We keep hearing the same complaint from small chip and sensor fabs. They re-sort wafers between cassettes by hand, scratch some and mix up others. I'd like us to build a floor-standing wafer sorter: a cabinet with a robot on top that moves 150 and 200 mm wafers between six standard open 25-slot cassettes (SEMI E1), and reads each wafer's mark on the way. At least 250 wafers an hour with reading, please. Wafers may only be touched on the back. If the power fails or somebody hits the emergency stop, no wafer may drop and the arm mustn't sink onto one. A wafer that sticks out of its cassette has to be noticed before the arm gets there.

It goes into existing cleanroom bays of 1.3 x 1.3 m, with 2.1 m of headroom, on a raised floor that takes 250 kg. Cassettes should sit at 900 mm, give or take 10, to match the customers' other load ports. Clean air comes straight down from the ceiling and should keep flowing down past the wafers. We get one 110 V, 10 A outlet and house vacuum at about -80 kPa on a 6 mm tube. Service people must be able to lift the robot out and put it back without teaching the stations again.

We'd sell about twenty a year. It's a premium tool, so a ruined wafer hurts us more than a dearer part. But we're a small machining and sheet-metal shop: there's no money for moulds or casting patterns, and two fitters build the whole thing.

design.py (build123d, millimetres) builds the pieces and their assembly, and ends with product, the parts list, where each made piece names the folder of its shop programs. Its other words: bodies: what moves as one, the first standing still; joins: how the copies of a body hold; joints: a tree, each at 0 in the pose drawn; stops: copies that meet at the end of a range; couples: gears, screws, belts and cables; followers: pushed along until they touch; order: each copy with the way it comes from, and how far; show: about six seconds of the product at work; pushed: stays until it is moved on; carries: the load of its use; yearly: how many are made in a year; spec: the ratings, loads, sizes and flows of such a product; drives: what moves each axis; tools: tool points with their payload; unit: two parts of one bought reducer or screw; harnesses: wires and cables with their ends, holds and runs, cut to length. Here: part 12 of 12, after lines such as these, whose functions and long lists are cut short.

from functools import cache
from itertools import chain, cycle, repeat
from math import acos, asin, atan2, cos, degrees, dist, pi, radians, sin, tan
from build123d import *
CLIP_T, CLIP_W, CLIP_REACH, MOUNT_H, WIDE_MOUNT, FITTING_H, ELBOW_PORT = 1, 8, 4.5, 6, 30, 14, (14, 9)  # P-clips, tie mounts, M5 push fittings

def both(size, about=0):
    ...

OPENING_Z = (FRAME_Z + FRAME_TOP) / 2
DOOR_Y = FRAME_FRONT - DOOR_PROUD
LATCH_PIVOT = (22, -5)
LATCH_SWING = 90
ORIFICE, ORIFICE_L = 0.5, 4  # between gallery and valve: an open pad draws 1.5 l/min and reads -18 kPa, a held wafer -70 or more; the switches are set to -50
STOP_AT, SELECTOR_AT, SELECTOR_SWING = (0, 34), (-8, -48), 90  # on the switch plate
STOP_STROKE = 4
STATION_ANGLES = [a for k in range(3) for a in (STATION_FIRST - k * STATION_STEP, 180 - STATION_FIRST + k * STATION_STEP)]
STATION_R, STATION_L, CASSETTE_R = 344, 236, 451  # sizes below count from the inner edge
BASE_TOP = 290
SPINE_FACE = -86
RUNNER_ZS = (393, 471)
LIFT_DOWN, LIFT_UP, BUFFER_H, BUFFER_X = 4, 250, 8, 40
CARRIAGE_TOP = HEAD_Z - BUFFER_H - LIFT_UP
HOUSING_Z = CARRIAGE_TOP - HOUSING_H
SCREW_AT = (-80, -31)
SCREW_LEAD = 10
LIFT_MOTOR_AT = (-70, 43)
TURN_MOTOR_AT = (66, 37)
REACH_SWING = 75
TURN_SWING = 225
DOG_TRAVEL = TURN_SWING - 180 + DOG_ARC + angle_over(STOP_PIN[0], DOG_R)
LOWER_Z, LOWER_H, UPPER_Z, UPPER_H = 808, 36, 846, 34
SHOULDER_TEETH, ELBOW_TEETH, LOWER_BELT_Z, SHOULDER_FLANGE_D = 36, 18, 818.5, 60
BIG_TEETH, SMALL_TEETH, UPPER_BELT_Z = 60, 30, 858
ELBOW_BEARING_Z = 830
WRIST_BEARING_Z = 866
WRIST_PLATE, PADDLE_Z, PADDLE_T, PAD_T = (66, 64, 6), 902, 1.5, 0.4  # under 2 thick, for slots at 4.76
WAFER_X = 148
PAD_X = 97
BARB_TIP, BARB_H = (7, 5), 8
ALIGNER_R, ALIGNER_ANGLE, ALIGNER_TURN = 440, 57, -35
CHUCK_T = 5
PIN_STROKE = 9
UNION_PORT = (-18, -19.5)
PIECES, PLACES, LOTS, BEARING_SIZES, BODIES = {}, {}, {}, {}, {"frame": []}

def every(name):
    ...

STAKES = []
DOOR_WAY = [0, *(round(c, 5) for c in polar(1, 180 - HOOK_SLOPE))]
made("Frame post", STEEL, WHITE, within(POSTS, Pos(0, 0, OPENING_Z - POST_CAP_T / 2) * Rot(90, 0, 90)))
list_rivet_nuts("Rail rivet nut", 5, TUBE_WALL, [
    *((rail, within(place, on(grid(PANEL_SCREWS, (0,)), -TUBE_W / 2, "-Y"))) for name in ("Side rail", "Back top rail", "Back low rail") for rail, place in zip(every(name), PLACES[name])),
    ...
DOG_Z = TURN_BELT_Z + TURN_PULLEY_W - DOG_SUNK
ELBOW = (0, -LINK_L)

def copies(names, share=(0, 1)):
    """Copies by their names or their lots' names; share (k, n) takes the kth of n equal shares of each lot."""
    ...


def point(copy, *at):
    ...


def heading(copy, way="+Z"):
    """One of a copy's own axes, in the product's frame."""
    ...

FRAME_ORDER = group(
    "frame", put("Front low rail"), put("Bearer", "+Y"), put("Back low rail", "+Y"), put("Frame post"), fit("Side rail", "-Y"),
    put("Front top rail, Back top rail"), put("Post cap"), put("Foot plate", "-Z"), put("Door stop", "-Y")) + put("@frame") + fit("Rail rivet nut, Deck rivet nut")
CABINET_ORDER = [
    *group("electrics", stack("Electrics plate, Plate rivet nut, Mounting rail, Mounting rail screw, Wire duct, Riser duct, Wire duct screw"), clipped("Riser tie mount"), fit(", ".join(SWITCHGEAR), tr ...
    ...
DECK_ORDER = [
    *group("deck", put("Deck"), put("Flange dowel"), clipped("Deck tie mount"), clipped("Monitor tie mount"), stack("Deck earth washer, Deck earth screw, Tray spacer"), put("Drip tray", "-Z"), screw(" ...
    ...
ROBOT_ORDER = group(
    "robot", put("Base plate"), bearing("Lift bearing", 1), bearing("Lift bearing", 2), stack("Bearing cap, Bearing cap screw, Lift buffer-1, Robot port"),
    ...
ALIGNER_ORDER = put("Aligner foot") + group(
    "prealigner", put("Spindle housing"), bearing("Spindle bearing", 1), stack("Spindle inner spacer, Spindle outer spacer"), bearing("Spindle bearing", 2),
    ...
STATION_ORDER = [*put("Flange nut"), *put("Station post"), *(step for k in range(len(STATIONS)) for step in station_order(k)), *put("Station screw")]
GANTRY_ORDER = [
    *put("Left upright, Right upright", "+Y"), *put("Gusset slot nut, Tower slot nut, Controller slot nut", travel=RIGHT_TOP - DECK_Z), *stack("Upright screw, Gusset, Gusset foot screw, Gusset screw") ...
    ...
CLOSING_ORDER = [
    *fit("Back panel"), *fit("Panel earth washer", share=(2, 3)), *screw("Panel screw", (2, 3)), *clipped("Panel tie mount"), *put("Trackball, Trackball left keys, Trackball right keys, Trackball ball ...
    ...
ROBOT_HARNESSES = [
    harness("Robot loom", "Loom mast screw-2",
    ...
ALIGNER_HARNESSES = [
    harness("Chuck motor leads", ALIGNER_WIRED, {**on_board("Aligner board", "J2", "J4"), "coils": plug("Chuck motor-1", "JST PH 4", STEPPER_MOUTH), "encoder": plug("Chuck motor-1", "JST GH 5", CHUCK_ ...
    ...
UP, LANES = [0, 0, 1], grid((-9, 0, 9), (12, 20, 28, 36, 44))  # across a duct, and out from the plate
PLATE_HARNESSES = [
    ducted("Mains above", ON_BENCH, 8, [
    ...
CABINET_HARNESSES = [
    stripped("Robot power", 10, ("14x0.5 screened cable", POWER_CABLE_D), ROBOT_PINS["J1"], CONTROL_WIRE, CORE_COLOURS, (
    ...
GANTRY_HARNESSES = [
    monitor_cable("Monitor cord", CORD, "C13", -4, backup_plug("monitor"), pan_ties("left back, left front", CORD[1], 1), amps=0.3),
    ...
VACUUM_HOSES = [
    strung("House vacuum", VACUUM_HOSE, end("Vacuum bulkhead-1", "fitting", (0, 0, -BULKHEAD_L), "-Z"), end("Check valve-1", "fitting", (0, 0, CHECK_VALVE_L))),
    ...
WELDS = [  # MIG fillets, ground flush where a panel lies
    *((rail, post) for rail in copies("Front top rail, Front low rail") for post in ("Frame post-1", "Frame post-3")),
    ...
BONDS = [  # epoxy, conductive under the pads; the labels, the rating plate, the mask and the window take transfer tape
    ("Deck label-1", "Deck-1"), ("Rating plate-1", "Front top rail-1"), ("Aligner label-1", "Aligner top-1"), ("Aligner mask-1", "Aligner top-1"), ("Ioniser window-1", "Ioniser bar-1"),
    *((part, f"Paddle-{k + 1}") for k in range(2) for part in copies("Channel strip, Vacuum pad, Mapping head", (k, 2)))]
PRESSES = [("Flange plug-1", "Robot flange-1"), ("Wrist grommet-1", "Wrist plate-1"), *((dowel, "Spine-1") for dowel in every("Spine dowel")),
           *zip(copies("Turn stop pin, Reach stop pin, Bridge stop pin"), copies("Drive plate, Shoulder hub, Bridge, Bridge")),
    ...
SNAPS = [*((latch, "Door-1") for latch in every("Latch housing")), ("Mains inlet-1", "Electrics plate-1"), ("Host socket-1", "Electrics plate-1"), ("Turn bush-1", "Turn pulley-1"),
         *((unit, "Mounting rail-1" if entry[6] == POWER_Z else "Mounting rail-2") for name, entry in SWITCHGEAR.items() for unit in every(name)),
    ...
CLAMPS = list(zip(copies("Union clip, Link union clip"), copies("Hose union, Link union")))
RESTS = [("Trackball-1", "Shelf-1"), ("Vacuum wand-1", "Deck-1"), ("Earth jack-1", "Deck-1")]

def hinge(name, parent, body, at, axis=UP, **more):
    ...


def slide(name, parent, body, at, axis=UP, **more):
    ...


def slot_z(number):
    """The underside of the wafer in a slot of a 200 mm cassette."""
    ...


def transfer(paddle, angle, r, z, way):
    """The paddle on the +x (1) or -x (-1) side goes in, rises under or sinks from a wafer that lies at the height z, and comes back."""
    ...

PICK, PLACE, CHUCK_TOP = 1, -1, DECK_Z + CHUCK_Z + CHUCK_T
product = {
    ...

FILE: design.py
    "pieces": PIECES,
    "bodies": BODIES,
    "joins": [[a, b, kind] for kind, pairs in (("weld", WELDS), ("glue", BONDS), ("press", PRESSES), ("stake", STAKES), ("snap", SNAPS), ("clamp", CLAMPS), ("rests", RESTS)) for a, b in pairs],
    "joints": [
        slide("lift", "frame", "carriage", (0, SPINE_FACE, RUNNER_ZS[0]), range=[-LIFT_DOWN, LIFT_UP]),
        hinge("turn", "carriage", "column", (0, 0, CARRIAGE_TOP), range=[-TURN_SWING, TURN_SWING]),
        hinge("stop dog", "column", "stop dog", (0, 0, DOG_Z), range=[-DOG_TRAVEL, DOG_TRAVEL]),
        hinge("reach", "column", "lower link", (0, 0, LOWER_Z), range=[-REACH_SWING, REACH_SWING]),
        hinge("elbow", "lower link", "upper link", (*ELBOW, ELBOW_BEARING_Z), range=[-2 * REACH_SWING, 2 * REACH_SWING]),
        hinge("wrist", "upper link", "hand", (0, 0, WRIST_BEARING_Z), range=[-REACH_SWING, REACH_SWING]),
        hinge("lift screw", "frame", "lift screw", (*SCREW_AT, BASE_TOP)),
        hinge("lift rotor", "frame", "lift rotor", (*LIFT_MOTOR_AT, BASE_TOP)),
        hinge("turn rotor", "carriage", "turn rotor", (*TURN_MOTOR_AT, HOUSING_Z)),
        hinge("chuck", "frame", "chuck", point("Spindle housing-1", 0, 0, 0)),
        hinge("chuck rotor", "frame", "chuck rotor", point("Chuck motor-1", 0, 0, 0)),
        slide("pins", "frame", "pins", point("Pin carrier-1", 0, 0, 0), range=[0, PIN_STROKE]),
        # Unlatched, the door still hangs on its hooks; it is lifted up their slope by the open levers
        slide("door", "frame", "door", (0, DOOR_Y, OPENING_Z), DOOR_WAY, range=[0, 60], comes_out=True, holds_by="hand", after={f"latch {k}": LATCH_SWING for k in range(1, 5)}),
        *(hinge(f"latch {k}", "door", f"latch {k}", point(f"Latch lever-{k}", 0, *LATCH_PIVOT), heading(f"Latch lever-{k}", "-X"), range=[0, LATCH_SWING],
                holds_by=[f"Latch housing-{k}", f"Latch lever-{k}"]) for k in range(1, 5)),
        slide("emergency off", "frame", "stop button", point("Stop switch-1", 0, 0, 0), range=[-STOP_STROKE, 0], holds_by=["Stop switch-1", "Stop button-1"]),
        hinge("selector", "frame", "selector", point("Selector switch-1", 0, 0, 0), range=[0, SELECTOR_SWING], holds_by=["Selector switch-1", "Selector knob-1"]),
        hinge("isolator", "frame", "isolator", point("Isolator-1", 0, 0, 0), [0, 1, 0], range=[0, 90], holds_by=["Isolator-1", "Isolator knob-1"]),
    ],
    "stops": [
        {"joint": "lift", "at": -LIFT_DOWN, "between": ["Carriage plate-1", "Lift buffer-1"]},
        {"joint": "lift", "at": LIFT_UP, "between": ["Carriage plate-1", "Lift buffer-2"]},
        *({"joint": "stop dog", "at": at, "between": ["Stop dog-1", "Turn pulley-1"]} for at in both(DOG_TRAVEL)),
        *({"joint": "reach", "at": at, "between": [pin, *every("Reach stop pin")]} for at, pin in zip(both(-REACH_SWING), every("Bridge stop pin"))),
        *({"joint": "pins", "at": at, "between": ["Pin actuator rod-1", "Pin actuator-1"]} for at in (0, PIN_STROKE)),
        *({"joint": "emergency off", "at": at, "between": ["Stop button-1", "Stop switch-1"]} for at in (-STOP_STROKE, 0)),
        {"joint": "door", "at": 0, "between": ["Door-1", "Door stop-1"]},
    ],
    "followers": [{"joint": "stop dog", "between": copies("Stop dog, Turn stop pin"), "pushed": True}],
    "couples": [
        {"follows": "lift screw", "drive": "lift", "ratio": -360 / SCREW_LEAD, "between": ["Ball screw-1", "Ball nut-1"], "unit": True},
        {"follows": "lift rotor", "drive": "lift screw", "between": ["Lift motor pulley-1", "Lift pulley-1"], "belt": "Lift belt-1"},
        {"follows": "turn rotor", "drive": "turn", "between": ["Turn motor pulley-1", "Turn pulley-1"], "belt": "Turn belt-1"},
        {"follows": "elbow", "drive": "reach", "ratio": -SHOULDER_TEETH / ELBOW_TEETH, "between": ["Elbow hub-1", "Shoulder hub-1"], "belt": "Lower belt-1"},
        {"follows": "wrist", "drive": "elbow", "ratio": -SMALL_TEETH / BIG_TEETH, "between": ["Wrist hub-1", "Elbow pulley-1"], "belt": "Upper belt-1"},
        {"follows": "chuck rotor", "drive": "chuck", "between": ["Chuck motor pulley-1", "Chuck pulley-1"], "belt": "Chuck belt-1"},
    ],
    "drives": [
        {"joint": "lift", "by": ["Lift motor-1", "Lift motor shaft-1"], "rated": 270, "peak": 800, "speed": 330, "brake": True},  # 0.32 N m x 1.5 on a lead of 10, at 90%
        {"joint": "turn", "by": ["Turn motor-1", "Turn motor shaft-1"], "rated": 5.8, "peak": 12, "speed": 360, "brake": False},  # 0.16 N m x 30 x 80 / 30 at 55% is 7; the drive limits it for the belt
        {"joint": "reach", "by": ["Reach motor-1", "Reach motor shaft-1"], "rated": 5.4, "peak": 14, "speed": 240, "brake": False},  # 0.16 N m x 50, at 68%
        {"joint": "chuck", "by": ["Chuck motor-1", "Chuck motor shaft-1"], "rated": 0.32, "peak": 0.42, "speed": 720, "brake": False},  # 0.17 N m running, 0.22 holding, x 2
        {"joint": "pins", "by": ["Pin actuator-1", "Pin actuator rod-1"], "rated": 40, "peak": 60, "speed": 30, "brake": False},
    ],
    "tools": [  # a 200 mm wafer weighs 53 g
        *({"on": paddle, "at": point(paddle, WAFER_X, 0, PADDLE_T + PAD_T), "payload_kg": 0.1} for paddle in every("Paddle")),
        {"on": "Chuck-1", "at": point("Chuck-1", 0, 0, CHUCK_T), "payload_kg": 0.1},
    ],
    "carries": [{"on": [plate], "newtons": 20} for plate in every("Station plate")],  # a full 200 mm cassette
    # Supplies: 110 V 10 A from the inlet by isolator and breaker to the backup supply (computer, monitor), the control supply (24 V 5 A)
    #   and, by the contactor, the drive supply (48 V 10 A). Plate, frame, deck, door, robot and prealigner each have an earth wire;
    #   a toothed washer bonds each screwed panel to the frame.
    # Lift motor with brake, turn motor and reach motor: one servo drive each, by Robot power, Robot signals, the robot board and its looms.
    # Limit switches and mapping amplifier: the motion controller, by Robot signals.
    # Chuck motor, pin actuator, pins-down switch, light bar and line sensor: the prealigner's board, 24 V through the safety relay and RS-232, by the Aligner cable.
    # Cassette switches, beam sensors, valves, vacuum switches, tower, fan and the ioniser's signals: the interface board, 24 V, fused at 2 A.
    # Selector, door switch and stop button in series, on two channels: the safety relay, for a stop of category 1. At once it opens RUN, on which the drives brake
    #   their axes within 0.15 s and the lift's drive sets its brake, and the 24 V of prealigner and ioniser. After 0.5 s it opens the contactor, the drives' torque
    #   and the brake's 24 V, so that the brake closes whatever drive and board do. It closes again only when the selector is turned to start and let go.
    # Backup supply: a loop through the stop button and the isolator shuts its outlets; a USB lead tells the computer of a power cut.
    # Reader: 24 V and Ethernet by two M12 cables. Vacuum: bulkhead, check valve, reservoir, filter, manifold, and an orifice, a normally open valve and a switch each for both paddles and the chuck.
    "harnesses": ROBOT_HARNESSES + ALIGNER_HARNESSES + PLATE_HARNESSES + CABINET_HARNESSES + GANTRY_HARNESSES + VACUUM_HOSES,
    "order": FRAME_ORDER + CABINET_ORDER + DECK_ORDER + ROBOT_ORDER + ALIGNER_ORDER + STATION_ORDER + GANTRY_ORDER + CLOSING_ORDER,
    "show": [
        *transfer(1, STATION_ANGLES[2], CASSETTE_R, slot_z(15), PICK),
        *transfer(1, ALIGNER_ANGLE, ALIGNER_R, CHUCK_TOP, PLACE),
        {"move": {"chuck": 360}, "seconds": 0.5},
        {"move": {"pins": PIN_STROKE}, "seconds": 0.3},
        {"move": {"pins": 0}, "seconds": 0.3},
        *transfer(-1, ALIGNER_ANGLE, ALIGNER_R, CHUCK_TOP, PICK),
        *transfer(-1, STATION_ANGLES[3], CASSETTE_R, slot_z(25), PLACE),
    ],
    "spec": {
        "size": [1172, 1177, 1878],
        "grams": 205000,
        "volts": 110, "watts": 1100, "wafer": 200, "range_c": [18, 26], "rpm": 120,
        "vacuum": copies("Manifold, Paddle, Spindle, Chuck"), "mbar": 200,  # house vacuum, which only grips the wafer
        "flows": [{"of": "air", "bar": -0.8, "in": a, "out": b, "bore": bore} for a, b, bore in (  # drawn from under the wafer; hoses join these passages
            *((point(f"Paddle-{k}", PAD_X, 0, PADDLE_T - 0.2), point(f"Hose barb-{k}", 0, BARB_TIP[0] - 1, BARB_TIP[1]), 1) for k in (1, 2)),
            (point("Chuck-1", 0, 0, CHUCK_T - 1), point("Union body-1", 0, UNION_PORT[0] + 1, UNION_PORT[1]), 1),
            *((point(outlet, ELBOW_PORT[0] - 1, 0, ELBOW_PORT[1]), point("Vacuum filter-1", 0, 0, 65), ORIFICE) for outlet in every("Manifold fitting")))],
        "mates": [["Monitor plate-1", "VESA 100"], ["Chuck-1", "wafer chuck 200", point("Chuck-1", 0, 0, CHUCK_T), UP],  # a centre chuck: the edge stays free for the sensor
                  *([plate, "open cassette SEMI E1"] for plate in every("Station plate"))],
    },
}
